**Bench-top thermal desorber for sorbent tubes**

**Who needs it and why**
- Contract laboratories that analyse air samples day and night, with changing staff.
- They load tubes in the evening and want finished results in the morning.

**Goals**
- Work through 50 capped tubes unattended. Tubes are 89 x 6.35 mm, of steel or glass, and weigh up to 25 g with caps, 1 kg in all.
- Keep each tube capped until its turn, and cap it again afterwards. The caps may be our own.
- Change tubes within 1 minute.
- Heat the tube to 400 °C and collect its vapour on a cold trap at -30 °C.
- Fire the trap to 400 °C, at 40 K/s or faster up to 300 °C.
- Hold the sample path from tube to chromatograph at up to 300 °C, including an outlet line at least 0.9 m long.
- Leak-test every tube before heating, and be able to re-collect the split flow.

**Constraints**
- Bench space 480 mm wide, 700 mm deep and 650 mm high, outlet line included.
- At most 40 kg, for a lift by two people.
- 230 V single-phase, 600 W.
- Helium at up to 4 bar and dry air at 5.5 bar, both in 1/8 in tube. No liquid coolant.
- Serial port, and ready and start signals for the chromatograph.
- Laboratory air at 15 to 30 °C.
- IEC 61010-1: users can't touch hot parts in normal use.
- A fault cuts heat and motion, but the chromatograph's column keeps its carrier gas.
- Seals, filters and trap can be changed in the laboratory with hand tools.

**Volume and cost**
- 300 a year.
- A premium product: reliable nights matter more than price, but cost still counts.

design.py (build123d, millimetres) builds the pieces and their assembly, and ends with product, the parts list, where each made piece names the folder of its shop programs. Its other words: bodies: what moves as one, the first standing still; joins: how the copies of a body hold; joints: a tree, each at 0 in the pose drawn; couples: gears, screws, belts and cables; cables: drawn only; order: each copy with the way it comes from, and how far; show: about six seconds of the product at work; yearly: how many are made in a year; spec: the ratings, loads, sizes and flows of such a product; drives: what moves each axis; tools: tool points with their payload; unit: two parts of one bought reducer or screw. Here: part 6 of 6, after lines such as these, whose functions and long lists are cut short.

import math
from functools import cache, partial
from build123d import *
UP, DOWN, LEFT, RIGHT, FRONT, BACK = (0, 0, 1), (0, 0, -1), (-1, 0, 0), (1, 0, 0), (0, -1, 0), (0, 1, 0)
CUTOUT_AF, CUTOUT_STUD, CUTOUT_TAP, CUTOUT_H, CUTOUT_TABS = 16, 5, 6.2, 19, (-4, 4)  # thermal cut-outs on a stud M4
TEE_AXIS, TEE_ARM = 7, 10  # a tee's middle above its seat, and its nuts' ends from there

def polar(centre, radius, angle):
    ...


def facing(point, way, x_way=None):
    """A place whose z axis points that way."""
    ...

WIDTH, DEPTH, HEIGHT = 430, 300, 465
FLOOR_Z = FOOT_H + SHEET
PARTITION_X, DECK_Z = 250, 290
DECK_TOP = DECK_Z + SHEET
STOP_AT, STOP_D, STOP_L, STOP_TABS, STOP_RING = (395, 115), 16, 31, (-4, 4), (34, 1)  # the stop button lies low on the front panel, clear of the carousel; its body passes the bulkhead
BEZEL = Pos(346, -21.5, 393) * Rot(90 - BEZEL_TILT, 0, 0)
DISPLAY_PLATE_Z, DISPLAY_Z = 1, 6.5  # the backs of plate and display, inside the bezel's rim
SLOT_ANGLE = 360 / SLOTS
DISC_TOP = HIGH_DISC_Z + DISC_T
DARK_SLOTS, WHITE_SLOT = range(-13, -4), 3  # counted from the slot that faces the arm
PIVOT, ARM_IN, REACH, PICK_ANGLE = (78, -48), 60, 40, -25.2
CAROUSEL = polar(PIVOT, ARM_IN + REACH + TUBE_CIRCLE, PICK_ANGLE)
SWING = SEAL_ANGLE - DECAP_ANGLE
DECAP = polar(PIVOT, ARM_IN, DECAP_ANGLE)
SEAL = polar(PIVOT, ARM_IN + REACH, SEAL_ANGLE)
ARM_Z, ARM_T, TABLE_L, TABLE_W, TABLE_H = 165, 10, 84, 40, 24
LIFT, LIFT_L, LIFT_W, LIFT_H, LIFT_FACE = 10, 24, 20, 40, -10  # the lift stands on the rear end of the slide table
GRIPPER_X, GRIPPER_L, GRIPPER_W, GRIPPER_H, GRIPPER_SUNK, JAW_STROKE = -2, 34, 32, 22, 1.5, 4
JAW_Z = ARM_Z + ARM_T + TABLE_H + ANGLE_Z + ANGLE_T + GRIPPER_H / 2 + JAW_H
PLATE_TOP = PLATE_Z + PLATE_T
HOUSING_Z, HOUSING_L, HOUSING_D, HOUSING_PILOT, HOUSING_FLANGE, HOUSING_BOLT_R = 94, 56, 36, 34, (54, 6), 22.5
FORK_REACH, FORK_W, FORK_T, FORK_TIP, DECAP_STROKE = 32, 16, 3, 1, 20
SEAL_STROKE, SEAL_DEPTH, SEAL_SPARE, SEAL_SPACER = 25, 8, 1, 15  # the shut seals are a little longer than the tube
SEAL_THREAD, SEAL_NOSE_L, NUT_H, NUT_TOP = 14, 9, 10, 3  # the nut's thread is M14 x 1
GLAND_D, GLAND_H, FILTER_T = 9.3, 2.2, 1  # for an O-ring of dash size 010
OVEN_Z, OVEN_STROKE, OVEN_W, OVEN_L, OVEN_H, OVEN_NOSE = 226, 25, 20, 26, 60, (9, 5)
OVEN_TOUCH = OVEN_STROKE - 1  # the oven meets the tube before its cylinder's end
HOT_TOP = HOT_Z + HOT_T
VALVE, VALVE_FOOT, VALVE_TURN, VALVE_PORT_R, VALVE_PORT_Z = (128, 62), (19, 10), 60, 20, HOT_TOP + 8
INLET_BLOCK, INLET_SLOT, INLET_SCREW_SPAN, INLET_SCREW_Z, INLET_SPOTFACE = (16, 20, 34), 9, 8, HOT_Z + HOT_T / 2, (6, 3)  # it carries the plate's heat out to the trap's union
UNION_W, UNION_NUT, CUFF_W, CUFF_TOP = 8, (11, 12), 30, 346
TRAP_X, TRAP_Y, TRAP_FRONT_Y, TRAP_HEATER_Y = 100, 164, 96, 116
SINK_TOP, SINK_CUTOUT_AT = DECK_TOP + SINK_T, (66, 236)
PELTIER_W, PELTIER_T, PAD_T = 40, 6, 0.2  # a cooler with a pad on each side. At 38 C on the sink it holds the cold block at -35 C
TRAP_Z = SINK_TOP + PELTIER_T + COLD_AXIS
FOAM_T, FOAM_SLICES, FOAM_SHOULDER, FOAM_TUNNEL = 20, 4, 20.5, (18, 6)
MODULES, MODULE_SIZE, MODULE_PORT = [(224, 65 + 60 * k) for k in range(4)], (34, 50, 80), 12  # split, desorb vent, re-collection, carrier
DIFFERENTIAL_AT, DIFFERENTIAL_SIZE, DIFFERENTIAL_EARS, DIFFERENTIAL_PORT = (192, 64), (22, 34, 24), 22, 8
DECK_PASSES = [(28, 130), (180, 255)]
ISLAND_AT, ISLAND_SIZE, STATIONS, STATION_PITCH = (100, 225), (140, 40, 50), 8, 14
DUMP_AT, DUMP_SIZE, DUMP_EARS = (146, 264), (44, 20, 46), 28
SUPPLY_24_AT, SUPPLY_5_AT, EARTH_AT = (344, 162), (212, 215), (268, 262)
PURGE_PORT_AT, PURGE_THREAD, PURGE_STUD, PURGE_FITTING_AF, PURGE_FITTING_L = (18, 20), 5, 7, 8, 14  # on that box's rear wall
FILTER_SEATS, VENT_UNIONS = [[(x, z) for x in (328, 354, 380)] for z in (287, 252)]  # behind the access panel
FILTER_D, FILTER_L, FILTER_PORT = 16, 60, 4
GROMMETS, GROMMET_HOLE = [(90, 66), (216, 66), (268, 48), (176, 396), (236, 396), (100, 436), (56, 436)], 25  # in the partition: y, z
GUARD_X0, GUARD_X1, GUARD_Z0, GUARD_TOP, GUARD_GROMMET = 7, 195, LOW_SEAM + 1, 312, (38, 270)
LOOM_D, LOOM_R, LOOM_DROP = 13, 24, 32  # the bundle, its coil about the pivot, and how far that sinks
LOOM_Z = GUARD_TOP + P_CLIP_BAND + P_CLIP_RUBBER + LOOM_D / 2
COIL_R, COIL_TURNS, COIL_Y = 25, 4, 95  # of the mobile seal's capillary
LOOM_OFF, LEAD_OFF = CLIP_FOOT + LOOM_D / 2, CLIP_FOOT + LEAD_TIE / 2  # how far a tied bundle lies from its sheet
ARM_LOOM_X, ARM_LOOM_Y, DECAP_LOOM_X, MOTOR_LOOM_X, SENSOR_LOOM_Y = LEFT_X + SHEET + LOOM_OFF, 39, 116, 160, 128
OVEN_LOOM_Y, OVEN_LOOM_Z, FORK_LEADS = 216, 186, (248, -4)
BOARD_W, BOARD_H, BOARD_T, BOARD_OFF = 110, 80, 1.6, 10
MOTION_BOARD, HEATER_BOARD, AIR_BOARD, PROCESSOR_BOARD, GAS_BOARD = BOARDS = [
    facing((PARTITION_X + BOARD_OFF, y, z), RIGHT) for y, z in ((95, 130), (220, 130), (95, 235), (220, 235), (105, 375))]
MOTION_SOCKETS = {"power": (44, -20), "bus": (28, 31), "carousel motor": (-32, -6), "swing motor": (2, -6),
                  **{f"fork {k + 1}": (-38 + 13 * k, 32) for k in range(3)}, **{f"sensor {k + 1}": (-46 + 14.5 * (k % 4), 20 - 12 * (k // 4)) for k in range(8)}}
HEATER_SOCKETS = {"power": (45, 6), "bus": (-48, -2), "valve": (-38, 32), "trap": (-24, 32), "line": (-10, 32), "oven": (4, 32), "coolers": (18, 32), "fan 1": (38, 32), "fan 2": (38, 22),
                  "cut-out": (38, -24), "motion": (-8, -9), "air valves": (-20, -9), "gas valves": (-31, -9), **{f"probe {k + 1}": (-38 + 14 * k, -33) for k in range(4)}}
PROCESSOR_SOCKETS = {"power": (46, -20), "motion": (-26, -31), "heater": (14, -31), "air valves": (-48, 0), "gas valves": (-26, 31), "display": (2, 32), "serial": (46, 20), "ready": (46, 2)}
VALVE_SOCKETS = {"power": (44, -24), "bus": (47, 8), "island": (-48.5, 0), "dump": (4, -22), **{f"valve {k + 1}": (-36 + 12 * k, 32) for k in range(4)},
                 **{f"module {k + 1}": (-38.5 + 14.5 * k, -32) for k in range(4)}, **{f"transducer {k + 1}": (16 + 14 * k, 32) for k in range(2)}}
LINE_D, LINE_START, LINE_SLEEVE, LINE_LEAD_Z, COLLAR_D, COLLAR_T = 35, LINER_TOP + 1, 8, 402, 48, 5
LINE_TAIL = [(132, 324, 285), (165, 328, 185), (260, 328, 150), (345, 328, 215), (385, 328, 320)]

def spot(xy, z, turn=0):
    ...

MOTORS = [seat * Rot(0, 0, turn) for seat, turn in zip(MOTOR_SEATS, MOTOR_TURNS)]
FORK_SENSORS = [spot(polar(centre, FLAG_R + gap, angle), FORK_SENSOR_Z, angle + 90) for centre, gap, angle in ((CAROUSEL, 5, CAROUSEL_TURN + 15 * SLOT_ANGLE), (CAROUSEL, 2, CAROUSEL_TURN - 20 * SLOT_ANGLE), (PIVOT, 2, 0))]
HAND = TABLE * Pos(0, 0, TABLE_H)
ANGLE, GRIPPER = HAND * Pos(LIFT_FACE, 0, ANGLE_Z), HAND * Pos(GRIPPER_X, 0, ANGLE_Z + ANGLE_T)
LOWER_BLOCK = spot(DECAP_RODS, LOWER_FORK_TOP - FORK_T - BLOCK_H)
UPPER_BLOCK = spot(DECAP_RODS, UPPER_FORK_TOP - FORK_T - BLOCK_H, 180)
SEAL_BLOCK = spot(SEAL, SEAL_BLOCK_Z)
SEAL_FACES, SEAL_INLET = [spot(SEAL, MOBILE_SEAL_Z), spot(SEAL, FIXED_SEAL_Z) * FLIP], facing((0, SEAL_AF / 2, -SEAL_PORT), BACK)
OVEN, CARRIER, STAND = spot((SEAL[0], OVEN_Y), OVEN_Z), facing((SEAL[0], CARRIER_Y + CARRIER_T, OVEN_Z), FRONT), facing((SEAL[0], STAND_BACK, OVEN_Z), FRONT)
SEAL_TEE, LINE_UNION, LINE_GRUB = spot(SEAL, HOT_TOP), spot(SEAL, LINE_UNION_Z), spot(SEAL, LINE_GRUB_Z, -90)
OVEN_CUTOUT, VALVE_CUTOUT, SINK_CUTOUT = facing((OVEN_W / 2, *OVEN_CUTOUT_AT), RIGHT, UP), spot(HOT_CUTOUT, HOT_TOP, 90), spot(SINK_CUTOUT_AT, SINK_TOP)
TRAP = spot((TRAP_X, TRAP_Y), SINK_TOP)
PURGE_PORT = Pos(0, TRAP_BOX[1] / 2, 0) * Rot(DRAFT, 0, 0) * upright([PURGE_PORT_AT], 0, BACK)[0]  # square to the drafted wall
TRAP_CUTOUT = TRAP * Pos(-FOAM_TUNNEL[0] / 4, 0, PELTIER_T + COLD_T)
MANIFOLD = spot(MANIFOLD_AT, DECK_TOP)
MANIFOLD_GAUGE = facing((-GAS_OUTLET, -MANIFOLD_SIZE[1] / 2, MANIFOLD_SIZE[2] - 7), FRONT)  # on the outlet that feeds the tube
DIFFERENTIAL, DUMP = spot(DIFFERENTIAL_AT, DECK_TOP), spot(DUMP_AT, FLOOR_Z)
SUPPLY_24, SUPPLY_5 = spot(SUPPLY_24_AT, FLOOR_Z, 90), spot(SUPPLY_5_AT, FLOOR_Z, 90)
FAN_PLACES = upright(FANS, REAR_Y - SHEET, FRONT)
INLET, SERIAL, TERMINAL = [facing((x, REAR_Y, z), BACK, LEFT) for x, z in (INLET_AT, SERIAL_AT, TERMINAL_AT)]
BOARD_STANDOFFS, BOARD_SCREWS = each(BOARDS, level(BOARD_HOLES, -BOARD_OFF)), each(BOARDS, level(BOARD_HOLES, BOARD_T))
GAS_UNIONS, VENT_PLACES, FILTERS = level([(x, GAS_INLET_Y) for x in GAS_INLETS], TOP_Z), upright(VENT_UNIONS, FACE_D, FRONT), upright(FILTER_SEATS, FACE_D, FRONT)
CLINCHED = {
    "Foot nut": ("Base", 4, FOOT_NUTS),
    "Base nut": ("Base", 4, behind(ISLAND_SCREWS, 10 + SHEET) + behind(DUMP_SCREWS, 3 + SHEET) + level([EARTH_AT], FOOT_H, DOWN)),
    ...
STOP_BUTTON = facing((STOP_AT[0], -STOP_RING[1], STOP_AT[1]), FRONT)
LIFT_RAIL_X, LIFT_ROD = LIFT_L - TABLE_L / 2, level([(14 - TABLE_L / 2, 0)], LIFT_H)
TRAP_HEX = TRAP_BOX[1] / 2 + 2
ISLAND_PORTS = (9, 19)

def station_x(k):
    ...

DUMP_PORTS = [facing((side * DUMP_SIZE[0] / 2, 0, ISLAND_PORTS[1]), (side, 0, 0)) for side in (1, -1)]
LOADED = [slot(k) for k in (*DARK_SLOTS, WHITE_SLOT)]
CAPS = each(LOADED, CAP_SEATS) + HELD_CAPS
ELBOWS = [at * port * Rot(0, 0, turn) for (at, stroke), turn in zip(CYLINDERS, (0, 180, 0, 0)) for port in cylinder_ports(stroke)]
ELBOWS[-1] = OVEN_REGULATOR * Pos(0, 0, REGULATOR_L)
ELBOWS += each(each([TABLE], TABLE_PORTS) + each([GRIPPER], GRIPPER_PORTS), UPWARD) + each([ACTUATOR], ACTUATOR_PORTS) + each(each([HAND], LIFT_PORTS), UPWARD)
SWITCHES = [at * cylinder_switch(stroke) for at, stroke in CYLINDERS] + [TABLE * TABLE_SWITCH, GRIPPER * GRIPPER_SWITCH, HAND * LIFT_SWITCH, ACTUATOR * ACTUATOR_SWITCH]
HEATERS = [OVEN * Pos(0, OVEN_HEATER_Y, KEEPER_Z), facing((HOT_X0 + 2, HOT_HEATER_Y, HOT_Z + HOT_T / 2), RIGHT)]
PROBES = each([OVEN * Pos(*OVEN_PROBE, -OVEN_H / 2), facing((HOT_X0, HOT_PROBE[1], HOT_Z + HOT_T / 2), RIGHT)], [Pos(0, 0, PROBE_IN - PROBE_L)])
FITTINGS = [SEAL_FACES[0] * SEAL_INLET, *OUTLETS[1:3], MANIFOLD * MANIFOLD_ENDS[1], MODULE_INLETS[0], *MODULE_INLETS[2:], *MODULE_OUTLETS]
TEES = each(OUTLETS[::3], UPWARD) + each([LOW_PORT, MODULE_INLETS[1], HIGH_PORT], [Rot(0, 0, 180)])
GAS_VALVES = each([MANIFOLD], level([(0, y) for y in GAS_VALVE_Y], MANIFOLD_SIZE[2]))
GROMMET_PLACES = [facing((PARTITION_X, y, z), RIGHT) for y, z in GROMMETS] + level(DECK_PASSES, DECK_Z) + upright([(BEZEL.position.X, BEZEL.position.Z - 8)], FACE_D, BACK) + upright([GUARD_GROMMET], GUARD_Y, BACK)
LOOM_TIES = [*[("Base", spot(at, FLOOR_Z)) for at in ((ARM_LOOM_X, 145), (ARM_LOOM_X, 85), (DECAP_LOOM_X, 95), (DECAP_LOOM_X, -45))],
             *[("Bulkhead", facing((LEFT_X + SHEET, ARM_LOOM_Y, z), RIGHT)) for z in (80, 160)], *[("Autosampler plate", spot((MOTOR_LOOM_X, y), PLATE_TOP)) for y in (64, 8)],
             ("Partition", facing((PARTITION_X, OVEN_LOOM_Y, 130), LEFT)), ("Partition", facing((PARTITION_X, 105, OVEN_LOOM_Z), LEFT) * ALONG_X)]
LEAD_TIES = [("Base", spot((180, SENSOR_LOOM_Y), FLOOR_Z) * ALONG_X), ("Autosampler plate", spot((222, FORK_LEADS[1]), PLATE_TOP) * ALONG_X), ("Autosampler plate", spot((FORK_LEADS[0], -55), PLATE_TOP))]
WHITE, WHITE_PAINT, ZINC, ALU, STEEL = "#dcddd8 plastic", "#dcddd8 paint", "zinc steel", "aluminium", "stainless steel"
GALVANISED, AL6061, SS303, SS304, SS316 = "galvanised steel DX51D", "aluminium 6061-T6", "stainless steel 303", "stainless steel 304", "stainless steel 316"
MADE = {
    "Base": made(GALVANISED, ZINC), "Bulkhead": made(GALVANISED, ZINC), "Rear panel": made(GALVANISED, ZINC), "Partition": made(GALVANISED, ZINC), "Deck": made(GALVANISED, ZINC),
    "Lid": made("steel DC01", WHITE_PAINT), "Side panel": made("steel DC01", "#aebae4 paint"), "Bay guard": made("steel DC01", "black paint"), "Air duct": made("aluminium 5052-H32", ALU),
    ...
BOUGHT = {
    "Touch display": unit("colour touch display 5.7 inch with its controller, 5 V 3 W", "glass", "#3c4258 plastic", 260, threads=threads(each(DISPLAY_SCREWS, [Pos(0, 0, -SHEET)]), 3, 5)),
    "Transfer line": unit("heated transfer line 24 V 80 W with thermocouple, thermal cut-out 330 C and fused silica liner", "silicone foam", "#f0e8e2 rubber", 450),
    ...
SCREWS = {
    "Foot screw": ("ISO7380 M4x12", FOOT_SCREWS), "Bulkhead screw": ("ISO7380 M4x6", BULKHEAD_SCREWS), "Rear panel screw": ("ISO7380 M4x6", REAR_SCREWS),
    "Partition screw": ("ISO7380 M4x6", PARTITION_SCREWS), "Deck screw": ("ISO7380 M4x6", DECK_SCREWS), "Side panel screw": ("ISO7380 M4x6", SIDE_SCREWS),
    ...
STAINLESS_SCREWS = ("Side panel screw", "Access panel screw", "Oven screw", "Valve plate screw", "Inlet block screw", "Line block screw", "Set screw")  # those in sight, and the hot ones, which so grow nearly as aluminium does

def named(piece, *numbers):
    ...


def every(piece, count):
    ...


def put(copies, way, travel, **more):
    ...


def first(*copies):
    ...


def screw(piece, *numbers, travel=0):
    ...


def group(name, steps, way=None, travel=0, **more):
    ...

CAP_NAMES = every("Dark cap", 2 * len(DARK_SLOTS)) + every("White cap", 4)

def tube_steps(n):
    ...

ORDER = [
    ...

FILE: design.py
    *group("line", [first("Transfer line-1"), put("Line collar-1", DOWN, 155)], UP, 160), *screw("Set screw", 3), put("Liner plug-1", FRONT, 10),
    {"put": ["Line clip-1"], "in_place": "opened"}, *screw("Line clip screw"),
    *group("arm housing", [first("Arm housing-1"), put(every("Arm housing pin", 2), BACK, 20)], path=[[0, -13, 0], [0, 0, 200]]), *screw("Arm housing screw"),
    *group("hood", [first("Hood-1"), put([*every("Hood pin", 2), *every("Hood magnet", 2)], BACK, 20)], FRONT, 50),
    put("Side panel-1", LEFT, 5), put("Side panel-2", RIGHT, 5), *screw("Side panel screw"),
    *group("carousel", [first("Drum-1"), put(every("Drum pin", 2), UP, 8), put("Clip disc-1", DOWN, 5), put("Clip disc-2", UP, 10), *screw("Drum screw"), *screw("Drum nut")], path=[[0, 0, 30], [0, -80, 0]]),
    *group("grip", [first("Centre grip-1"), put("Grip insert-1", DOWN, 10), put("Grip stud-1", DOWN, 10)], UP, 60),
    *[step for n in range(1, len(LOADED) + 1) for step in tube_steps(n)],
]


def fork_body(k, push_rod_, cap_number):
    return [f"Decapper piston rod-{k}", push_rod_, f"Push rod nut-{k}", f"Push rod screw-{k}", f"Slide block-{k}", *named("Bush", 2 * k - 1, 2 * k), f"Decapper fork-{k}", *named("Fork screw", 2 * k - 1, 2 * k),
            f"Ball plunger-{k}", f"Detent ball-{k}", CAP_NAMES[cap_number - 1], f"Cap ring-{cap_number}"]


BODIES = {
    "frame": ["Base-1"],
    "carousel": ["Spindle-1", *named("Bearing inner ring", 1, 2), "Circlip-1", "Carousel pulley-1", "Pulley set screw-1", "Slot disc-1", *named("Flag screw", 1, 2), "Carousel hub-1", "Hub set screw-1", *every("Drive pin", 2),
                 *every("Clip disc", 2), "Drum-1", *every("Drum pin", 2), *every("Drum screw", 3), *every("Drum nut", 3), "Centre grip-1", "Grip insert-1", "Grip stud-1",
                 *every("Sorbent tube", len(LOADED)), *every("Dark cap", 2 * len(DARK_SLOTS)), *named("White cap", 1, 2), *every("Cap ring", 2 * len(LOADED))],
    "carousel rotor": ["Stepper shaft-1", "Motor pulley-1", "Motor pulley set screw-1"],
    "arm": ["Spindle-2", *named("Bearing inner ring", 3, 4), "Circlip-2", "Arm pulley-1", "Pulley set screw-2", "Home flag-1", *named("Flag screw", 3, 4), "Arm-1", "Hub set screw-2", "Arm stop pin-1",
            *named("Arm dowel", 1, 2), "Reach cylinder-1", *every("Table screw", 4), *named("Elbow", 9, 10), "Cylinder sensor-5"],
    "arm rotor": ["Stepper shaft-2", "Motor pulley-2", "Motor pulley set screw-2"],
    "hand": ["Reach table-1", *named("Arm dowel", 3, 4), "Lift cylinder-1", *every("Lift screw", 2), *named("Elbow", 15, 16), "Cylinder sensor-7"],
    "gripper": ["Lift table-1", "Gripper bracket-1", *named("Arm dowel", 5, 6, 7, 8), *every("Gripper bracket screw", 4), "Gripper-1", *every("Gripper screw", 2), *named("Elbow", 11, 12), "Cylinder sensor-6"],
    "left jaw": ["Gripper finger-1", "Jaw-1", *named("Jaw screw", 1, 2), *named("Hand dowel", 1, 2)], "right jaw": ["Gripper finger-2", "Jaw-2", *named("Jaw screw", 3, 4), *named("Hand dowel", 3, 4)],
    "tube": ["Sorbent tube-11"],
    "lower fork": fork_body(1, "Lower push rod-1", len(CAPS)), "upper fork": fork_body(2, "Upper push rod-1", len(CAPS) - 1),
    "mobile seal": ["Piston rod-1", "Seal standoff-1", "Seal stud-1", "Slide block-3", *named("Bush", 5, 6), "Mobile seal-1", "Seal nut-1", "O-ring-1", "Filter disc-1", "Gas fitting-1"],
    "oven": ["Piston rod-2", "Oven standoff-1", "Oven carrier-1", *every("Carrier screw", 3), *every("Oven rod", 2), *every("Oven post", 2), *every("Oven screw", 2), *every("Disc spring", 2),
             "Oven block-1", "Oven keeper-1", "Oven heater-1", "Thermocouple-1", "Oven cut-out-1", "Oven jacket-1"],
    "valve rotor": ["Valve rotor-1", "Valve coupling-1", *every("Coupling set screw", 3), *every("Oldham hub", 2), "Oldham disc-1", "Actuator shaft-1"],
}
JOINS = [
    *[[f"Bearing outer ring-{k}", f"Bearing housing-{(k + 1) // 2}", "press"] for k in range(1, 5)], *[[f"Bearing inner ring-{k}", f"Spindle-{(k + 1) // 2}", "press"] for k in range(1, 5)],
    *[[f"Circlip-{n}", f"Spindle-{n}", "snap"] for n in (1, 2)],

    ["Grip insert-1", "Centre grip-1", "press"], ["Panel insert-1", "Front panel-1", "press"],  # the knurled inserts are melted in
    ["Stop ring-1", "Front panel-1", "glue"],
    ["Grip stud-1", "Grip insert-1", "glue"], ["Arm stop pin-1", "Arm-1", "press"], ["Valve key pin-1", "Valve plate-1", "press"],
    *[[f"{pin_}-{n}", seat, "press"] for pin_, seat in (("Drive pin", "Carousel hub-1"), ("Drum pin", "Drum-1")) for n in (1, 2)],
    *[[f"{pin_}-{2 * k + n}", seat, "press"] for pin_, seats in (("Arm dowel", ("Arm-1", "Reach table-1", "Gripper bracket-1", "Gripper bracket-1")), ("Hand dowel", every("Gripper finger", 2)))
      for k, seat in enumerate(seats) for n in (1, 2)],
    *[[f"Sorbent tube-{n}", f"Clip disc-{k}", "snap"] for n in range(1, len(LOADED) + 1) for k in (1, 2)],
    *[[f"Cap ring-{k}", f"Sorbent tube-{(k + 1) // 2}", "press"] for k in range(1, 2 * len(LOADED) + 1)], *[[f"Cap ring-{k}", cap_, "press"] for k, cap_ in enumerate(CAP_NAMES, 1)],
    *[[f"Bush-{k}", f"Slide block-{(k + 1) // 2}", "press"] for k in range(1, 7)], *[[bush, "Oven stand-1", "press"] for bush in every("Oven bush", 2)],
    # Each sensor is locked by its own screw, and is taught both ends of its stroke
    *[[f"Cylinder sensor-{k + 1}", body, "snap"] for k, body in enumerate(["Decapper cylinder-1", "Decapper cylinder-2", "Cylinder-1", "Cylinder-2", "Reach cylinder-1", "Gripper-1", "Lift cylinder-1", "Rotary actuator-1"])],
    ["Filter disc-1", "Mobile seal-1", "press"], ["Filter disc-2", "Fixed seal-1", "press"], *[[nut_, f"{sheet}-1", "press"] for name, (sheet, _, places) in CLINCHED.items() for nut_ in every(name, len(places))],
    ["Cold trap-1", "Trap union-1", "press"], ["Line union-1", "Transfer line-1", "press"],  # each nut presses its ferrule onto the tube
    *[[bush, "Trap box-1", "press"] for bush in every("Trap bush", 2)], *[[slice_, "Cold block-1", "press"] for slice_ in every("Trap insulation", FOAM_SLICES)],
    ["Trap cut-out-1", "Cold block-1", "glue"],  # with ceramic cement
    ["Thermal pad-1", "Heat sink-1", "glue"], ["Thermal pad-2", "Cold block-1", "glue"], *[["Oven jacket-1", post_, "press"] for post_ in every("Oven post", 2)],
    ["Inlet cuff-1", "Deck-1", "rests"], ["Liner plug-1", "Insulation liner-1", "press"],
    ["Line collar-1", "Transfer line-1", "press"], ["Line clip-1", "Transfer line-1", "clamp"], ["Blanking plug-1", "Rear panel-1", "snap"],
    *[[pin_, f"{cover}-1", "glue"] for cover in ("Hood", "Arm housing") for pin_ in every(f"{cover} pin", 2)],
    *[[magnet, other, how] for magnet in every("Hood magnet", 2) for other, how in (("Hood-1", "glue"), ("Bulkhead-1", "magnet"))],
    *[[grommet_, sheet, "snap"] for grommet_, sheet in zip(every("Grommet", len(GROMMET_PLACES)), ["Partition-1"] * len(GROMMETS) + ["Deck-1"] * len(DECK_PASSES) + ["Bulkhead-1", "Bay guard-1"])],
    *[[f"{piece}-{n}", f"{sheet}-1", "glue"] for piece, seats in (("Loom tie", LOOM_TIES), ("Lead tie", LEAD_TIES)) for n, (sheet, _) in enumerate(seats, 1)],
    *[[standoff_, "Partition-1", "press"] for standoff_ in every("Board standoff", len(BOARD_STANDOFFS))],
]


def joint(name, kind, on, moves, at, axis, travel=None, **more):
    return {"name": name, "type": kind, "on": on, "moves": moves, "at": list(at), "axis": list(axis), **({"range": [0, travel]} if travel else {}), **more}


def drive(name, fixed, moving, rated, peak, speed):
    return {"joint": name, "by": [fixed, moving], "rated": rated, "peak": peak, "speed": speed}


# Electrics
# Mains, 230 V 3 A: the inlet's switch, fuse and filter feed both supplies; earth has a screw of its own in the base, and reaches lid and side panels by the bare lands under their screws.
# 24 V 25 A, main supply, by three wires of 1.5 mm2 a pole: heater board, with two fan outputs, four thermocouple inputs and two relays. Every branch has a fuse there.
#   Heater rail, 15 A, first relay: a MOSFET each for oven 100 W, valve 100 W, trap 80 W and line 80 W. Those of oven and trap are never on together.
#   Drive rail, 6 A, second relay: motion board, the air's valve board, and a MOSFET for the coolers (in series, 3 A). Stop on the screen, the watchdog or a trip drops both relays.
#   It trips when the stop button or one of the five cut-outs opens, all in series, or a comparator sees oven or trap over 430 C, valve or line over 330 C. A flip-flop keeps the trip and reports it, until it is reset on the screen.
#   The island's valves then stay as they are, and the dump valve vents them: every cylinder stands where it is, without force.
#   The gas valve board has a fuse of its own before the relays, so that the chromatograph's column keeps its carrier gas.
# 5 V 5 A, logic supply: processor board and display; each other board makes its own 5 V and has a bus cable from the processor, with inputs that draw nothing while it is off.
# Motion board: a TMC2226 at 1.2 A and a JST VH socket for each stepper; the smaller JST XH sockets are the inputs for three optical forks (slot, carousel home, arm home) and for both ends of all eight air drives.
#   The gripper's sensor is taught open and shut on a tube; it sees neither if the jaws close on nothing.
# Valve boards: the first drives the island's sixteen coils and the dump valve, the second four gas valves and four modules, and reads both transducers.
# The valve joins tube to trap, while carrier gas feeds the line. Turned, it joins trap to line and the outlet split to the fixed seal, and the last gas valve flushes the trap backwards.
# Inlet and outlet split leave at the fixed seal, the desorb vent behind the trap. To collect the outlet split again, the third flow module draws it down through the cooled tube instead.
# Each of the three ways passes a charcoal filter, then its flow module. The third gas valve evens out the two sides of the differential transducer between tests.
# Seven tees branch the capillaries: on the fixed seal, under the line, on the first and last gas valves' outlets, both ports of the differential transducer and the desorb vent's module.
BEND = 3.5  # radius of a cable's bends, in diameters
LIVE, NEUTRAL, EARTH = (2.4, "brown plastic"), (2.4, "blue plastic"), (2.4, "#7ab830 plastic")
PLUS, MINUS, BUS, MOTOR_LEAD = (2.4, "red plastic"), (2.4, "black plastic"), (4, "light grey plastic"), (4, "black rubber")
SIGNAL, MULTICORE = (2, "dark grey plastic"), (3, "grey plastic")
RAIL, BRAIDED = (3, "red plastic", "black plastic"), (3, "white glass fibre", "white glass fibre")  # pairs, by their width
TWIN, PROBE_LEAD = (2, "orange plastic", "black plastic"), (2, "green glass fibre", "white glass fibre")
RED_WIRE, BLACK_WIRE, HOT_WIRE = (1.3, "red plastic"), (1.3, "black plastic"), (1.3, "white glass fibre")
AIR_OUT, AIR_BACK, TUBING, CAPILLARY, SILICA = (4, "#3080d8 plastic"), (4, "black plastic"), (3.2, "white plastic"), (1.6, "stainless steel"), (0.7, "brown plastic")


def point(place, x=0, y=0, z=0):
    return (place * Pos(x, y, z)).position


def plug(board, sockets, name, aside=0, along=0):
    return point(board * Pos(*sockets[name]), along, aside, BOARD_T + 5)


def island_port(station, way):
    return station_x(station), ISLAND_AT[1] - ISLAND_SIZE[1] / 2, FLOOR_Z + ISLAND_PORTS[way]


def valve_port(angle):
    return (*polar(VALVE, VALVE_PORT_R, angle), VALVE_PORT_Z)


def bent(corners, radius):
    """Points and headings along a line whose corners are rounded; a corner's fourth number is a radius of its own."""
    points, radii = [Vector(*at[:3]) for at in corners], [(*at, radius)[3] for at in corners]
    ways = [(b - a).normalized() for a, b in zip(points, points[1:])]
    line = [(points[0], ways[0])]
    for corner, r, after, into, out in zip(points[1:], radii[1:], points[2:], ways, ways[1:]):
        turn = math.radians(into.get_angle(out))
        cut = min(r * math.tan(turn / 2), (corner - line[-1][0]).length, (after - corner).length)
        middle = corner + (out - into).normalized() * cut * math.tan(turn / 4) if turn > 0.01 else corner
        line += [(corner - into * cut, into), (middle, (into + out).normalized()), (corner + out * cut, out)]
    line.append((points[-1], ways[-1]))
    return line[:1] + [here for before, here in zip(line, line[1:]) if (here[0] - before[0]).length > 0.5]


def loom(route, radius, section):
    """The corners of each line of a bundle, from those of its middle."""
    corners = [Vector(at) for at in route]
    ways = [(b - a).normalized() for a, b in zip(corners, corners[1:])]
    lines = []
    for beside in section:
        shift = point(facing((0, 0, 0), tuple(ways[0])), *beside)
        line = [corners[0] + shift]
        for corner, into, out in zip(corners[1:], ways, ways[1:]):
            mitred = shift - into * (shift.dot(into + out) / into.dot(into + out))
            line.append((*(corner + mitred), radius - shift.dot((out - into * out.dot(into)).normalized())))
            shift = mitred - out * mitred.dot(out)
        lines.append([*line, corners[-1] + shift])
    return lines


def ring(radius, count):
    return [polar((0, 0), radius, 360 * k / count) for k in range(count)]


def from_plug(at, line):
    """Straight out of a socket on a board, and on into a loom."""
    return at, (line[0].X, at.Y, at.Z), *line


def from_island(station, way, line):
    port = island_port(station, way)
    return port, (port[0], port[1] - 25, port[2]), *line


def cable(kind, *way):
    """Its cores, from end to end by its corners. After the name of a body they lie on that body, and the stretch between is its slack."""
    legs = [("frame", [])]
    for step in way:
        if isinstance(step, str):
            legs.append((step, []))
        else:
            legs[-1][1].append(tuple(step))
    width, *cores = kind
    line = [(body, at, heading) for body, corners in legs for at, heading in bent(corners, BEND * width)]
    shifts = [Vector(1, 1, 1) * (k - (len(cores) - 1) / 2) * width / 3 for k in range(len(cores))]
    return [{"d": width / len(cores), "finish": finish, "through": [[body, [round(v, 2) for v in at + shift], [round(v, 3) for v in heading]] for body, at, heading in line]}
            for finish, shift in zip(cores, shifts)]


MOTION, HEATER, PROCESSOR = partial(plug, MOTION_BOARD, MOTION_SOCKETS), partial(plug, HEATER_BOARD, HEATER_SOCKETS), partial(plug, PROCESSOR_BOARD, PROCESSOR_SOCKETS)
AIR, GAS = partial(plug, AIR_BOARD, VALVE_SOCKETS), partial(plug, GAS_BOARD, VALVE_SOCKETS)
HOSE_ENDS, FITTING_ENDS, UNION_ENDS = [point(at, 14, 0, 9) for at in ELBOWS], [point(at, z=11) for at in FITTINGS], [point(at, z=-14) for at in GAS_UNIONS + VENT_PLACES]
TEE_RUNS, TEE_BRANCHES = [point(at, z=TEE_AXIS + TEE_ARM) for at in TEES], [point(at, TEE_ARM, 0, TEE_AXIS) for at in TEES]
SEAL_ARMS, LINE_ARMS = [[point(at, side * TEE_ARM, 0, z) for side in (-1, 1)] for at, z in ((SEAL_TEE, TEE_AXIS), (LINE_UNION, UNION_W / 2))]
SENSOR_ENDS, FORK_ENDS = [point(at, -8, 0, 4) for at in SWITCHES], [point(at, y=-3.5) for at in FORK_SENSORS]
MODULE_ENDS = [(x + 9, y - 3, DECK_TOP + MODULE_SIZE[2]) for x, y in MODULES]
COOLER_REAR, COOLER_FRONT = [[point(TRAP, x, side * PELTIER_W, PELTIER_T / 2) for x in (-17, 17)] for side in (1, -1)]
MODULE_IN, MODULE_OUT = [FITTING_ENDS[4], TEE_RUNS[3], *FITTING_ENDS[5:7]], FITTING_ENDS[7:]
TRAP_REAR, TRAP_LEADS = point(TRAP, 0, TRAP_HEX + 10, TRAP_Z - SINK_TOP), [point(TRAP_CUTOUT, x, 7.5, 2) for x in (-1.5, 1.5)]
OVEN_TERMINALS, VALVE_TERMINALS, SINK_TERMINALS = [[point(at, x, 0, CUTOUT_H) for x in CUTOUT_TABS] for at in (OVEN * OVEN_CUTOUT, VALVE_CUTOUT, SINK_CUTOUT)]
LINE_LEADS = [(*polar(SEAL, LINE_D / 2, angle), LINE_LEAD_Z) for angle in (110, 70)]
STOP_ENDS = [point(STOP_BUTTON, x, 0, -STOP_L - 5) for x in STOP_TABS]

# Looms, each in its ties. The arm's rises at the left, passes the guard and is clipped on the shelf. From there it hangs in half a turn round the pivot, which the swing unwinds.
ARM_SECTION, TIED_Z = ring(4.2, 6) + ring(1.15, 3), FLOOR_Z + LOOM_OFF
ARM_LOOM = loom([(34, 172, TIED_Z), (ARM_LOOM_X, 172, TIED_Z), (ARM_LOOM_X, ARM_LOOM_Y, TIED_Z), (ARM_LOOM_X, ARM_LOOM_Y, 196), (GUARD_GROMMET[0], 45, 236), (GUARD_GROMMET[0], 45, GUARD_GROMMET[1]),
                 (GUARD_GROMMET[0], 8, GUARD_GROMMET[1]), (GUARD_GROMMET[0], 8, LOOM_Z), (PIVOT[0] + LOOM_R, 8, LOOM_Z), (PIVOT[0] + LOOM_R, PIVOT[1] - LOOM_R, LOOM_Z), (PIVOT[0], PIVOT[1] - LOOM_R, LOOM_Z)], 17, ARM_SECTION)
ARM_TAIL = loom([(PIVOT[0] + x, PIVOT[1] + LOOM_R, LOOM_Z - LOOM_DROP) for x in (-8, -2)], 17, ARM_SECTION)
DECAP_LOOM = loom([(DECAP_LOOM_X, y, z) for y, z in ((112, TIED_Z), (76, TIED_Z), (46, 49), (8, 49), (-22, TIED_Z), (-62, TIED_Z))], 17, ring(3.2, 4) + [(3.4, 3.4), (-3.4, 3.4)])
MOTOR_LOOM = loom([(300, 86, 100), (300, 86, 68.5), (200, 86, 68.5), (200, 92, PLATE_TOP + LOOM_OFF), (MOTOR_LOOM_X, 92, PLATE_TOP + LOOM_OFF), (MOTOR_LOOM_X, 4, PLATE_TOP + LOOM_OFF)], 17,
                  [(-2.1, -1), (2.1, -1), (-2.1, 2.2), (0, 2.2), (2.1, 2.2)])
FORK_LOOM = loom([(205, FORK_LEADS[1], PLATE_TOP + LEAD_OFF), (*FORK_LEADS, PLATE_TOP + LEAD_OFF), (FORK_LEADS[0], -72, PLATE_TOP + LEAD_OFF), (254, -86, PLATE_TOP + LEAD_OFF)], 10, ring(1.1, 2))
SENSOR_LOOM = loom([(290, 94.5, 100), (290, 94.5, 62.5), (226, 94.5, 62.5), (226, SENSOR_LOOM_Y, FLOOR_Z + LEAD_OFF), (140, SENSOR_LOOM_Y, FLOOR_Z + LEAD_OFF)], 10, ring(2.1, 6))
OVEN_LOOM = loom([(298, OVEN_LOOM_Y, 86), (298, OVEN_LOOM_Y, 66), *[(PARTITION_X - LOOM_OFF, y, z) for y, z in ((OVEN_LOOM_Y, 66), (OVEN_LOOM_Y, OVEN_LOOM_Z), (76, OVEN_LOOM_Z))], (150, 76, OVEN_LOOM_Z)], 14, ring(2.4, 5))
COIL = [(*polar((SEAL[0] - COIL_R, COIL_Y), COIL_R * math.sqrt(2), 45 - 90 * k), 110 + 2 * k, COIL_R) for k in range(4 * COIL_TURNS - 1)]


def arm_hose(k, body, elbow_, *corners):
    """Line k of the arm's loom, from the island to an elbow."""
    port, end = island_port(k // 2, k % 2), HOSE_ENDS[elbow_]
    return cable((AIR_OUT, AIR_BACK)[k % 2], port, (port[0], *tuple(ARM_LOOM[k][0])[1:]), *ARM_LOOM[k], body, *ARM_TAIL[k], *(corners or [(end.X, end.Y, ARM_TAIL[k][-1].Z)]), end)


def arm_lead(k, body):
    """The lead of sensor 5, 6 or 7, by the floor and the arm's loom."""
    line, tail, end = ARM_LOOM[k + 1], ARM_TAIL[k + 1], SENSOR_ENDS[k - 1]
    return cable(SIGNAL, *from_plug(MOTION(f"sensor {k}"), SENSOR_LOOM[k - 2]), (50 + 2 * k, SENSOR_LOOM_Y, 20.5), (50 + 2 * k, line[0].Y, line[0].Z), *line, body, *tail,
                 (88, tail[-1].Y, tail[-1].Z), (88, tail[-1].Y, 258 + k), (end.X - 8, end.Y, 258 + k), (end.X - 8, end.Y, end.Z), end)


def feed(kind, terminal, column):
    """The three wires of one pole, from the main supply to a column of the heater board's Mini-Fit socket."""
    starts, ends = [point(SUPPLY_24, 102, terminal - 8 * k, 20) for k in range(3)], [HEATER("power", 4.2 * row, 5.5 * column) for row in (-1, 0, 1)]
    return [core for start, end in zip(starts, ends) for core in cable(kind, start, (start.X, end.Y, 60), (start.X, end.Y, end.Z), end)]


def vent_line(k, *corners):
    """From a tee to a filter, back to its flow module, and out by its vent."""
    (x, z), y, (out_x, _, _), inlet, outlet = FILTER_SEATS[k], 53 + 2 * k, corners[-1], MODULE_IN[k], MODULE_OUT[k]
    port, back = [point(FILTERS[k], side * FILTER_PORT, 0, -FILTER_L) for side in (-1, 1)]
    return [*cable(CAPILLARY, *corners, (out_x, 104 + 2 * k, 432), (186 + 2 * k, 104 + 2 * k, 432), (186 + 2 * k, y, 432), (port.X, y, 432), (port.X, 100, 432), (port.X, 100, z), port),
            *cable(CAPILLARY, back, (back.X, 100, z), (back.X, 100, 436), (back.X, y, 436), (240, y, 436), (inlet.X, inlet.Y, 420), inlet),
            *cable(CAPILLARY, outlet, (outlet.X, outlet.Y, 416), (240, 98 + 2 * k, 429), (300, 98 + 2 * k, 429), (x, 110, 420), (x, 110, VENT_UNIONS[k][1]), UNION_ENDS[3 + k])]


CABLES = [
    # Mains, through a grommet of its own, and the supplies
    *cable(LIVE, point(INLET, -8, -14, -24), (392, 262, 96), (378, 262, 82), (388, 262, 72), point(SUPPLY_24, 100, -44, 20)),
    *cable(NEUTRAL, point(INLET, 8, -14, -24), (376, 262, 96), (364, 262, 84), (378, 262, 70), point(SUPPLY_24, 100, -34, 20)),
    *cable(EARTH, point(INLET, 0, 2, -24), (384, 232, 112), (384, 232, 86), (268, 232, 86), (268, 232, 20), point(spot(EARTH_AT, FLOOR_Z), 0, -19, 2.5)),
    *cable(EARTH, point(INLET, 0, -4, -24), (384, 262, 106), (360, 262, 106), (360, 262, 50), (368, 262, 42), point(SUPPLY_24, 100, -24, 20)),
    *cable(LIVE, point(SUPPLY_24, 106, -44, 20), (388, 268, 48), (370, 282, 48), (272, 282, 48), (262, 270, 48), (220, 270, 48), (220, 246, 48), point(SUPPLY_5, 31, -8, 20)),
    *cable(NEUTRAL, point(SUPPLY_24, 106, -34, 20), (378, 268, 48), (362, 278, 48), (274, 278, 48), (264, 266, 48), (228, 266, 48), (228, 246, 48), point(SUPPLY_5, 31, -16, 20)),
    *feed(PLUS, 50, -0.5), *feed(MINUS, 26, 0.5),
    *cable(RAIL, point(SUPPLY_5, 31, 12, 20), (200, 246, 60), (200, 220, 60), (262, 220, 60), (262, 290, 60), (262, 290, 214), (292, 290, 214), (292, 266, 214), PROCESSOR("power")),
    *cable(RAIL, HEATER("motion"), (286, 212, 122), (298, 212, 110), (298, 138, 110), MOTION("power")),
    *cable(RAIL, HEATER("air valves"), (292, 200, 122), (292, 200, 154), (292, 138, 154), (292, 138, 210), AIR("power")),
    *cable(RAIL, HEATER("gas valves"), (300, 190, 122), (300, 162, 122), (300, 162, 350), (288, 150, 350), GAS("power")),
    # Bus, display and ports
    *cable(BUS, PROCESSOR("motion"), (296, 194, 204), (296, 122, 204), (296, 122, 162), MOTION("bus")),
    *cable(BUS, PROCESSOR("heater"), (296, 234, 204), (296, 234, 128), (296, 172, 128), HEATER("bus")),
    *cable(BUS, PROCESSOR("air valves"), (294, 172, 234), (294, 172, 270), (294, 142, 270), (294, 142, 242), AIR("bus")),
    *cable(BUS, PROCESSOR("gas valves"), (294, 194, 266), (294, 194, 382), (294, 152, 382), GAS("bus")),
    *cable(BUS, PROCESSOR("display"), (298, 222, 266), (298, 194, 266), (298, 194, 386), (346, 194, 386), point(BEZEL, 0, -8, DISPLAY_Z)),
    *cable(MULTICORE, PROCESSOR("serial"), (310, 266, 254), (310, 266, 230), point(SERIAL, z=-12)),
    *cable(MULTICORE, PROCESSOR("ready"), (302, 266, 238), (310, 266, 230), (370, 266, 230), point(TERMINAL, z=-14)),
    # Motors and their sensors; all run on top of the plate, away from the belts
    *cable(MOTOR_LEAD, *from_plug(MOTION("carousel motor"), MOTOR_LOOM[0]), (160, -14, 105), (196, -32, 105), (220, -38, 114), (213, -50, 135.5), point(MOTORS[0], 27, 0, -35.5)),
    *cable(MOTOR_LEAD, *from_plug(MOTION("swing motor"), MOTOR_LOOM[1]), (162, -18, 110), (208, -18, 108), (208, -18, 136), (208, -48, 136), point(MOTORS[1], 27, 0, -35.5)),
    *cable(SIGNAL, *from_plug(MOTION("fork 1"), MOTOR_LOOM[2]), (162, -6, 111), *FORK_LOOM[1], (253, -110, 107), (243, -124, 108), (243, -164, 108), (272, -164, 108), (272, -176, 120), FORK_ENDS[0]),
    *cable(SIGNAL, *from_plug(MOTION("fork 2"), MOTOR_LOOM[3]), (162, -4, 109), *FORK_LOOM[0], (255, -108, 107), (296, -108, 108), (296, -136, 108), (308, -136, 120), FORK_ENDS[1]),
    *cable(SIGNAL, *from_plug(MOTION("fork 3"), MOTOR_LOOM[4]), (158, -10, 106), (130, -10, 102), (130, -48, 102), (109.5, -48, 102), FORK_ENDS[2]),
    # The sensors of decappers, seal, oven and valve
    *[core for k, end in enumerate(SENSOR_ENDS[:2]) for core in cable(SIGNAL, *from_plug(MOTION(f"sensor {k + 1}"), SENSOR_LOOM[k]), (DECAP_LOOM[4 + k][0].X, SENSOR_LOOM_Y, DECAP_LOOM[4 + k][0].Z), *DECAP_LOOM[4 + k],
                                                                     (DECAP_LOOM[4 + k][0].X, -162, 20 + 2 * k), (end.X, -162, 20 + 2 * k), (end.X, -162, end.Z), end)],
    *cable(SIGNAL, *from_plug(MOTION("sensor 3"), SENSOR_LOOM[2]), (54, SENSOR_LOOM_Y - 2, 20.5), (54, 52, 20.5), (54, 52, 54), SENSOR_ENDS[2]),
    *cable(SIGNAL, MOTION("sensor 4"), (304, 92.5, 150), (304, 214, 100), *OVEN_LOOM[4][:3], (*OVEN_LOOM[4][2][:2], 243), (150, 183, 243), (86, 183, 243), SENSOR_ENDS[3]),
    *cable(SIGNAL, MOTION("sensor 8"), (308, 92.5, 138), (308, 56, 200), (308, 56, 441), (180, 56, 441), (160, 50, 450), (120, 50, 450), SENSOR_ENDS[7]),
    # To the arm: reach, gripper and lift
    *arm_hose(0, "arm", 8), *arm_hose(1, "arm", 9), *arm_hose(4, "hand", 14), *arm_hose(5, "hand", 15),
    *[core for k in (2, 3) for tail, end in [(ARM_TAIL[k][-1], HOSE_ENDS[8 + k])] for core in arm_hose(k, "gripper", 8 + k, (end.X, tail.Y + 4, tail.Z), (end.X, -22, 238 + 5 * k), (end.X, end.Y, 238 + 5 * k))],
    *arm_lead(5, "arm"), *arm_lead(6, "gripper"), *arm_lead(7, "hand"),
    # Air through the dump valve to the island, from there to seal, decappers, oven and valve, and dry air for the trap
    *cable(TUBING, UNION_ENDS[1], (129, 285, 436), (129, 260, 436), (182, 260, 436), (182, 260, 60), (182, 264, 36), point(DUMP * DUMP_PORTS[0])),
    *cable(TUBING, point(DUMP * DUMP_PORTS[1]), (100, 264, 36), point(spot(ISLAND_AT, FLOOR_Z), 0, ISLAND_SIZE[1] / 2, ISLAND_PORTS[1])),
    *cable(BUS, AIR("island"), (312, 46.5, 235), (312, 46.5, 71), (312, 95, 71), (222, 95, 71), (182, 135, 71), (182, 200, 36), (182, 236, 36), point(spot(ISLAND_AT, FLOOR_Z), ISLAND_SIZE[0] / 2 - 12, 11, 19)),
    *cable(TWIN, AIR("dump"), (306, 99, 213), (306, 160, 213), (306, 160, 72), (280, 214, 72), (172, 214, 72), (172, 264, 72), (146, 264, 72), point(DUMP, z=DUMP_SIZE[2])),
    *cable(AIR_OUT, island_port(3, 0), (93, 150, 26), (101.5, 110, 38), HOSE_ENDS[5]),
    *cable(AIR_BACK, island_port(3, 1), (93, 150, 36), (101.5, 100, 86), HOSE_ENDS[4]),
    *cable(AIR_OUT, *from_island(4, 0, DECAP_LOOM[2]), (112.8, -91, 24), (24, -91, 24), (24, -116.5, 43), HOSE_ENDS[1]),
    *cable(AIR_BACK, *from_island(4, 1, DECAP_LOOM[1]), (116, -86, 30), (24, -86, 30), (24, -116.5, 60), (24, -116.5, 86), HOSE_ENDS[0]),
    *cable(AIR_OUT, *from_island(5, 0, DECAP_LOOM[3]), (128, -90, 24), (128, -116.5, 43), HOSE_ENDS[3]),
    *cable(AIR_BACK, *from_island(5, 1, DECAP_LOOM[0]), (134, -90, 27), (134, -116.5, 27), (134, -116.5, 86), HOSE_ENDS[2]),
    *cable(AIR_OUT, island_port(6, 0), (135, 176, 26), (135, 176, 150), (118, 199, HOSE_ENDS[7].Z), HOSE_ENDS[7]),
    *cable(AIR_BACK, island_port(6, 1), (135, 184, 36), (135, 184, 170), (118, 151, 202.5), HOSE_ENDS[6]),
    *cable(AIR_OUT, island_port(7, 0), (149, 180, 26), (177, 180, 26), (177, 180, 110), (175, 252, 185), (175, 252, 454), (175, 96, 454), (120, 96, 454), HOSE_ENDS[12]),
    *cable(AIR_BACK, island_port(7, 1), (149, 188, 36), (177, 188, 36), (177, 188, 110), (180, 251, 175), (180, 251, 450), (180, 96, 450), (136, 96, 450), HOSE_ENDS[13]),
    *cable(TUBING, UNION_ENDS[2], (148, 286, 322), (118, 286, 322), point(TRAP * PURGE_PORT, z=PURGE_FITTING_L)),
    # Heaters, thermocouples, coolers and fans
    *cable(BRAIDED, *from_plug(HEATER("oven"), OVEN_LOOM[0]), "oven", (100, 86.5, 180), (78, 86.5, 180), point(HEATERS[0])),
    *cable(PROBE_LEAD, *from_plug(HEATER("probe 4"), OVEN_LOOM[1]), "oven", (100, 93, 181), (82, 93, 181), point(PROBES[0])),
    *cable(BRAIDED, HEATER("valve"), (300, 182, 162), (300, 166, 178), (300, 166, 390), (262, 166, 390), (252, 176, 390), (47, 176, 390), (47, 176, 310), (47, 64, 310), point(HEATERS[1])),
    *cable(PROBE_LEAD, HEATER("probe 1"), (292, 182, 98), (292, 210, 98), (292, 210, 70), (128, 210, 70), (128, 210, 108), (128, 128, 108), (32, 128, 108), (32, 128, 310), (44, 116, 310),
           (43, 57, 310), point(PROBES[1])),
    *cable(BRAIDED, HEATER("trap"), (300, 196, 162), (300, 196, 186), (300, 170, 186), (300, 170, 390), (264, 170, 390), (254, 180, 390), (140, 180, 390), (140, 180, 332), (140, 219.5, 332),
           TRAP_REAR + (6, -5, 0)),
    *cable(PROBE_LEAD, HEATER("probe 2"), (288, 196, 98), (288, 196, 68), (288, 212, 68), (176, 212, 68), (176, 257, 68), (176, 257, 346), (100, 257, 346), (100, 219.5, 346), TRAP_REAR + (0, -5, 5.5)),
    *cable(BRAIDED, HEATER("line"), (302, 210, 162), (302, 210, 192), (302, 174, 192), (302, 174, 396), (78, 174, 396), point(spot(SEAL, LINE_LEAD_Z), 0, LINE_D / 2, -6)),
    *cable(PROBE_LEAD, HEATER("probe 3"), (306, 210, 98), (306, 210, 192), (306, 174, 192), (306, 174, 400), (78, 174, 400), (78, 96, 408), point(spot(SEAL, LINE_LEAD_Z), 0, LINE_D / 2, 6)),
    *cable(RED_WIRE, HEATER("coolers", -2), (308, 238, 160), (308, 238, 190), (308, 176, 190), (308, 176, 398), (82, 176, 398), (82, 222, 398), (82, 222, 318), (82, 208.8, 318), (94, 208.8, 318), (94, 208.8, 305),
           (83, 208.8, 305), COOLER_REAR[0]),
    *cable(BLACK_WIRE, HEATER("coolers", 2), (296, 238, 164), (296, 238, 190), (310, 238, 190), (310, 176, 190), (310, 176, 400), (80, 176, 400), (80, 224, 400), (80, 224, 320), (80, 207, 320), (103, 207, 314.5),
           (103, 119.2, 314.5), (103, 119.2, 305), (83, 119.2, 305), COOLER_FRONT[0]),
    *cable(BLACK_WIRE, COOLER_FRONT[1], (117, 119.2, 305), (107, 119.2, 305), (107, 119.2, 314.5), (107, 208.8, 314.5), (107, 208.8, 305), (117, 208.8, 305), COOLER_REAR[1]),
    *cable(TWIN, HEATER("fan 1"), (300, 258, 162), (300, 222, 162), (300, 222, 68), (242, 222, 68), (242, 236, 82), (242, 236, 222), (242, 290, 222), point(FAN_PLACES[0], 40, -26, 6)),
    *cable(TWIN, HEATER("fan 2"), (290, 258, 152), (290, 290, 152), (290, 290, 238), (314, 290, 238), point(FAN_PLACES[1], -26, -40, 6)),
    # One loop through the cut-outs of oven, trap, sink, valve plate and transfer line, and the stop button
    *cable(HOT_WIRE, *from_plug(HEATER("cut-out", -1), OVEN_LOOM[2]), "oven", (120, 93, 206), (120, 93, OVEN_TERMINALS[0].Z), OVEN_TERMINALS[0]),
    *cable(HOT_WIRE, TRAP_LEADS[0], (94, 206.8, 313), (82, 206.8, 321.5), (82, 246, 321.5), (185, 253, 314), (185, 253, 140), (*OVEN_LOOM[3][2][:2], 90), *OVEN_LOOM[3][3:], "oven", (124, 93, 206), (124, 93, OVEN_TERMINALS[1].Z), OVEN_TERMINALS[1]),
    *cable(HOT_WIRE, TRAP_LEADS[1], (97, 207, 313), (84, 207, 321), (84, 224, 321), (78, 232, 332), (70, 236, 332), SINK_TERMINALS[1]),
    *cable(HOT_WIRE, SINK_TERMINALS[0], (62, 236, 330), (41.5, 236, 330), (41.5, 110, 321), (41.5, 67, 321), (41.5, 67, 344), (62, 67, 344), VALVE_TERMINALS[0]),
    *cable(HOT_WIRE, VALVE_TERMINALS[1], (62, 75, 344), (52, 82, 344), (52, 82, 322), (52, 101, 322), (52, 101, 402), (66, 84, 402), LINE_LEADS[0]),
    *cable(HOT_WIRE, HEATER("cut-out", 1), (345, 258, 108), (345, 52, 112), (STOP_ENDS[0].X, 52, 115), STOP_ENDS[0]),
    *cable(HOT_WIRE, STOP_ENDS[1], (STOP_ENDS[1].X, 56, 115), (349, 56, 112), (349, 278, 108), (258, 278, 108), (258, 278, 402), (258, 176, 402), (90, 176, 402), (90, 84, 402), LINE_LEADS[1]),
    # Gas controls
    *cable(TWIN, GAS("valve 1"), (290, 70, 406), (290, 70, 434), (290, 102, 434), (196, 102, 434), (184, 138, 424), point(GAS_VALVES[0], z=30)),
    *cable(TWIN, GAS("valve 2"), (288, 82, 406), (288, 82, 436), (288, 100, 436), (184, 100, 436), (184, 158, 436), point(GAS_VALVES[1], z=30)),
    *cable(TWIN, GAS("valve 3"), (288, 94, 406), (288, 94, 438), (184, 94, 438), (184, 162, 438), (184, 162, 350), (184, 182, 350), point(GAS_VALVES[2], z=30)),
    *cable(TWIN, GAS("valve 4"), (292, 106, 406), (292, 178, 406), (282, 178, 396), (184, 178, 396), (184, 202, 396), point(GAS_VALVES[3], z=30)),
    *cable(MULTICORE, GAS("module 1"), (296, 66.5, 343), (296, 66.5, 436), (272, 62, 436), (233, 62, 436), MODULE_ENDS[0]),
    *cable(MULTICORE, GAS("module 2"), (294, 81, 343), (294, 81, 434), (294, 105, 434), (233, 105, 434), (233, 122, 412), MODULE_ENDS[1]),

    *cable(MULTICORE, GAS("module 3"), (304, 95.5, 343), (304, 170, 343), (304, 170, 400), (242, 170, 400), (232, 170, 390), (232, 182, 378), MODULE_ENDS[2]),
    *cable(MULTICORE, GAS("module 4"), (292, 110, 343), (292, 110, 386), (292, 242, 386), (280, 242, 398), (232, 242, 398), MODULE_ENDS[3]),
    *cable(SIGNAL, GAS("transducer 1"), (288, 122, 406), (288, 122, 442), (288, 104, 442), (244, 104, 442), (244, 95, 432), (244, 95, 330), (200, 95, 330), (178.5, 86, 330), (178.5, 86, 305), point(MANIFOLD * MANIFOLD_GAUGE, z=24)),
    *cable(SIGNAL, GAS("transducer 2"), (290, 134, 406), (290, 134, 444), (290, 98, 444), (280, 98, 434), (198, 98, 434), (198, 98, 304), point(DIFFERENTIAL, 6, DIFFERENTIAL_SIZE[1] / 2, 12)),
    # Carrier gas: inlet, pressure module, manifold; from its four valves to the tube and both sides of the impedance test, the valve and the trap's rear end
    *cable(CAPILLARY, UNION_ENDS[0], (81, 285, 441), (81, 233, 441), (224, 233, 441), MODULE_IN[3]),
    *cable(CAPILLARY, MODULE_OUT[3], (224, 257, 392), (184, 238, 392), (184, 238, 298), FITTING_ENDS[3]),
    *cable(CAPILLARY, TEE_RUNS[0], (148, 137, 305), (148, 137, 354), (26, 124, 354), (26, 124, 108), *COIL[:-1], (SEAL[0] - 2 * COIL_R, COIL_Y, COIL[-1][2] + 1),
           "mobile seal", (SEAL[0], COIL_Y, FITTING_ENDS[0].Z), FITTING_ENDS[0]),
    *cable(CAPILLARY, TEE_BRANCHES[0], (164.5, 137, 342), (164.5, 112, 342), (192, 112, 342), (192, 72, 342), TEE_RUNS[4]),
    *cable(CAPILLARY, TEE_RUNS[2], (192, 56, 379), (192, 113, 379), TEE_BRANCHES[3]),
    *cable(CAPILLARY, FITTING_ENDS[2], (154, 181, 305), (154, 181, 380), (172, 150, 380), (172, 56, 380), (172, 56, 323), TEE_BRANCHES[2]),
    *cable(CAPILLARY, FITTING_ENDS[1], (154, 159, 305), (154, 159, 326), (154, 62, 326), valve_port(0)),
    *cable(CAPILLARY, TEE_RUNS[1], (147, 203, 305), (147, 232, 332), (100, 232, 332), TRAP_REAR),
    # From the valve to tube, trap inlet, transfer line and outlet split; then the vents of split, trap and re-collection
    *cable(CAPILLARY, SEAL_ARMS[1], (94, 52, 325), (101, 62, 326), valve_port(180)),
    *cable(CAPILLARY, valve_port(120), (115, 84.5, 326), (115, 84.5, 344), (100, 66, 344), (100, 66, TRAP_Z), (TRAP_X, TRAP_FRONT_Y - INLET_BLOCK[1], TRAP_Z)),
    *cable(CAPILLARY, valve_port(60), (141, 84.5, 326), (141, 84.5, 341), (141, 48, 341), (110, 48, 341), (98, 52, 334), LINE_ARMS[1]),
    *cable(CAPILLARY, valve_port(240), (115, 39.5, 326), (54, 40, 326), (54, 52, 334), LINE_ARMS[0]),
    *vent_line(0, SEAL_ARMS[0], (45, 52, 325), (45, 104, 325)),
    *vent_line(1, TEE_BRANCHES[1], (164.5, 203, 333), (159, 186, 333), (159, 124, 333), (151, 106, 330)),
    *vent_line(2, TEE_BRANCHES[4], (168, 72, 323), (168, 108, 323)),
    # The transfer line's fused silica liner stands out of its free end
    *cable(SILICA, LINE_TAIL[-1], (402, 328, 362), (446, 330, 365)),
]


product = {
    "name": "Automated thermal desorber with carousel autosampler and tube handling robot arm",
    "yearly": 300,
    "pieces": {**{name: {"folder": name.lower().replace(" ", "_"), **piece} for name, piece in MADE.items()}, **BOUGHT, **{name: {"bought": size, **({"material": SS304, "finish": STEEL} if name in STAINLESS_SCREWS else {})} for name, (size, _) in SCREWS.items()}},
    "bodies": BODIES,
    "joins": JOINS,
    "joints": [
        joint("carousel", "hinge", "frame", "carousel", (*CAROUSEL, HOUSING_Z + HOUSING_L / 2), UP),
        joint("carousel motor", "hinge", "frame", "carousel rotor", MOTORS[0].position, UP),
        joint("swing", "hinge", "frame", "arm", (*PIVOT, HOUSING_Z + HOUSING_L / 2), UP, SWING),
        joint("swing motor", "hinge", "frame", "arm rotor", MOTORS[1].position, UP),
        joint("reach", "slide", "arm", "hand", (*PIVOT, ARM_Z + ARM_T + 16), FRONT, REACH, after={"swing": SWING}),
        joint("lift", "slide", "hand", "gripper", (HAND * Pos(LIFT_RAIL_X + 2, 0, LIFT_H / 2)).position, UP, LIFT),
        joint("grip", "slide", "gripper", "left jaw", (GRIPPER * Pos(GRIPPER_L - 4, 4, GRIPPER_H / 2)).position, RIGHT, JAW_STROKE),
        joint("second jaw", "slide", "gripper", "right jaw", (GRIPPER * Pos(GRIPPER_L - 4, -4, GRIPPER_H / 2)).position, LEFT, JAW_STROKE),
        joint("tube slip", "slide", "gripper", "tube", (*DECAP, JAW_Z), UP, LIFT, comes_out=True, holds_by=["Jaw-1", "Sorbent tube-11"], after={"swing": SWING}),
        joint("lower decapper", "slide", "frame", "lower fork", LOWER_BLOCK.position, UP, DECAP_STROKE),
        joint("upper decapper", "slide", "frame", "upper fork", UPPER_BLOCK.position, DOWN, DECAP_STROKE),
        joint("seal", "slide", "frame", "mobile seal", SEAL_BLOCK.position, UP, SEAL_STROKE),
        joint("oven", "slide", "frame", "oven", STAND.position, FRONT, OVEN_STROKE),
        joint("valve", "hinge", "frame", "valve rotor", (*VALVE, HOT_TOP + 14), UP, VALVE_TURN),
    ],
    "couples": [
        {"follows": "carousel motor", "drive": "carousel", "between": ["Motor pulley-1", "Carousel pulley-1"], "belt": "Carousel belt-1"},
        {"follows": "swing motor", "drive": "swing", "between": ["Motor pulley-2", "Arm pulley-1"], "belt": "Arm belt-1"},
        {"follows": "second jaw", "drive": "grip", "ratio": 1, "between": ["Gripper finger-2", "Gripper finger-1"], "unit": True},
    ],
    # Steppers: half of 0.42 N m lasting, times 5 and 4. Air at 5.5 bar, the oven's at 2: the peak is the piston's force, and half of it is rated; for the vane, two thirds.
    "drives": [
        drive("carousel", "Stepper motor-1", "Stepper shaft-1", 1.05, 2.1, 30), drive("swing", "Stepper motor-2", "Stepper shaft-2", 0.84, 1.68, 45),
        drive("reach", "Reach cylinder-1", "Reach table-1", 27, 55, 50), drive("lift", "Lift cylinder-1", "Lift table-1", 21, 43, 30), drive("grip", "Gripper-1", "Gripper finger-1", 40, 80, 13),
        drive("lower decapper", "Decapper cylinder-1", "Decapper piston rod-1", 41, 82, 20), drive("upper decapper", "Decapper cylinder-2", "Decapper piston rod-2", 41, 82, 20),
        drive("seal", "Cylinder-1", "Piston rod-1", 55, 110, 20), drive("oven", "Cylinder-2", "Piston rod-2", 20, 40, 30),
        drive("valve", "Rotary actuator-1", "Actuator shaft-1", 1.2, 1.9, 150),
    ],
    "tools": [{"on": "Jaw-1", "at": [*DECAP, JAW_Z], "payload_kg": 0.025}, {"on": "Clip disc-2", "at": [*CAROUSEL, DISC_TOP], "payload_kg": 1}],
    "cables": CABLES,
    "order": ORDER,
    "show": [
        {"move": {"swing": SWING, "carousel": 10 * SLOT_ANGLE}, "seconds": 1.2},
        {"move": {"reach": REACH}, "seconds": 0.4},
        {"move": {"lift": LIFT}, "seconds": 0.3},
        {"move": {"seal": SEAL_STROKE}, "seconds": 0.3},
        {"move": {"grip": JAW_STROKE}, "seconds": 0.2},
        {"move": {"oven": OVEN_TOUCH}, "seconds": 0.4},
        {"move": {"valve": VALVE_TURN, "carousel": 20 * SLOT_ANGLE}, "seconds": 0.8},
        {"move": {"oven": 0, "valve": 0}, "seconds": 0.4},
        {"move": {"grip": 0}, "seconds": 0.2},
        {"move": {"seal": 0}, "seconds": 0.3},
        {"move": {"lift": 0}, "seconds": 0.2},
        {"move": {"reach": 0}, "seconds": 0.4},
        {"move": {"swing": 0, "carousel": 30 * SLOT_ANGLE}, "seconds": 1.2},
        {"move": {"upper decapper": DECAP_STROKE, "lower decapper": DECAP_STROKE}, "seconds": 0.5},
    ],
    "spec": {"size": [WIDTH, None, None], "grams": 34000, "volts": 230, "watts": 600, "hot": {"Oven heater-1": 400, "Valve heater-1": 300, "Cold trap-1": 400},
             "flows": [{"of": "helium", "bar": 4, "in": list(mouth), "out": list(point(face, z=NUT_TOP - SEAL_DEPTH - FILTER_T - 1)), "bore": 1.2}
                       for face, mouth in zip(SEAL_FACES, (point(FITTINGS[0], z=9), point(SEAL_TEE, TEE_ARM - 2, 0, TEE_AXIS)))]},
}
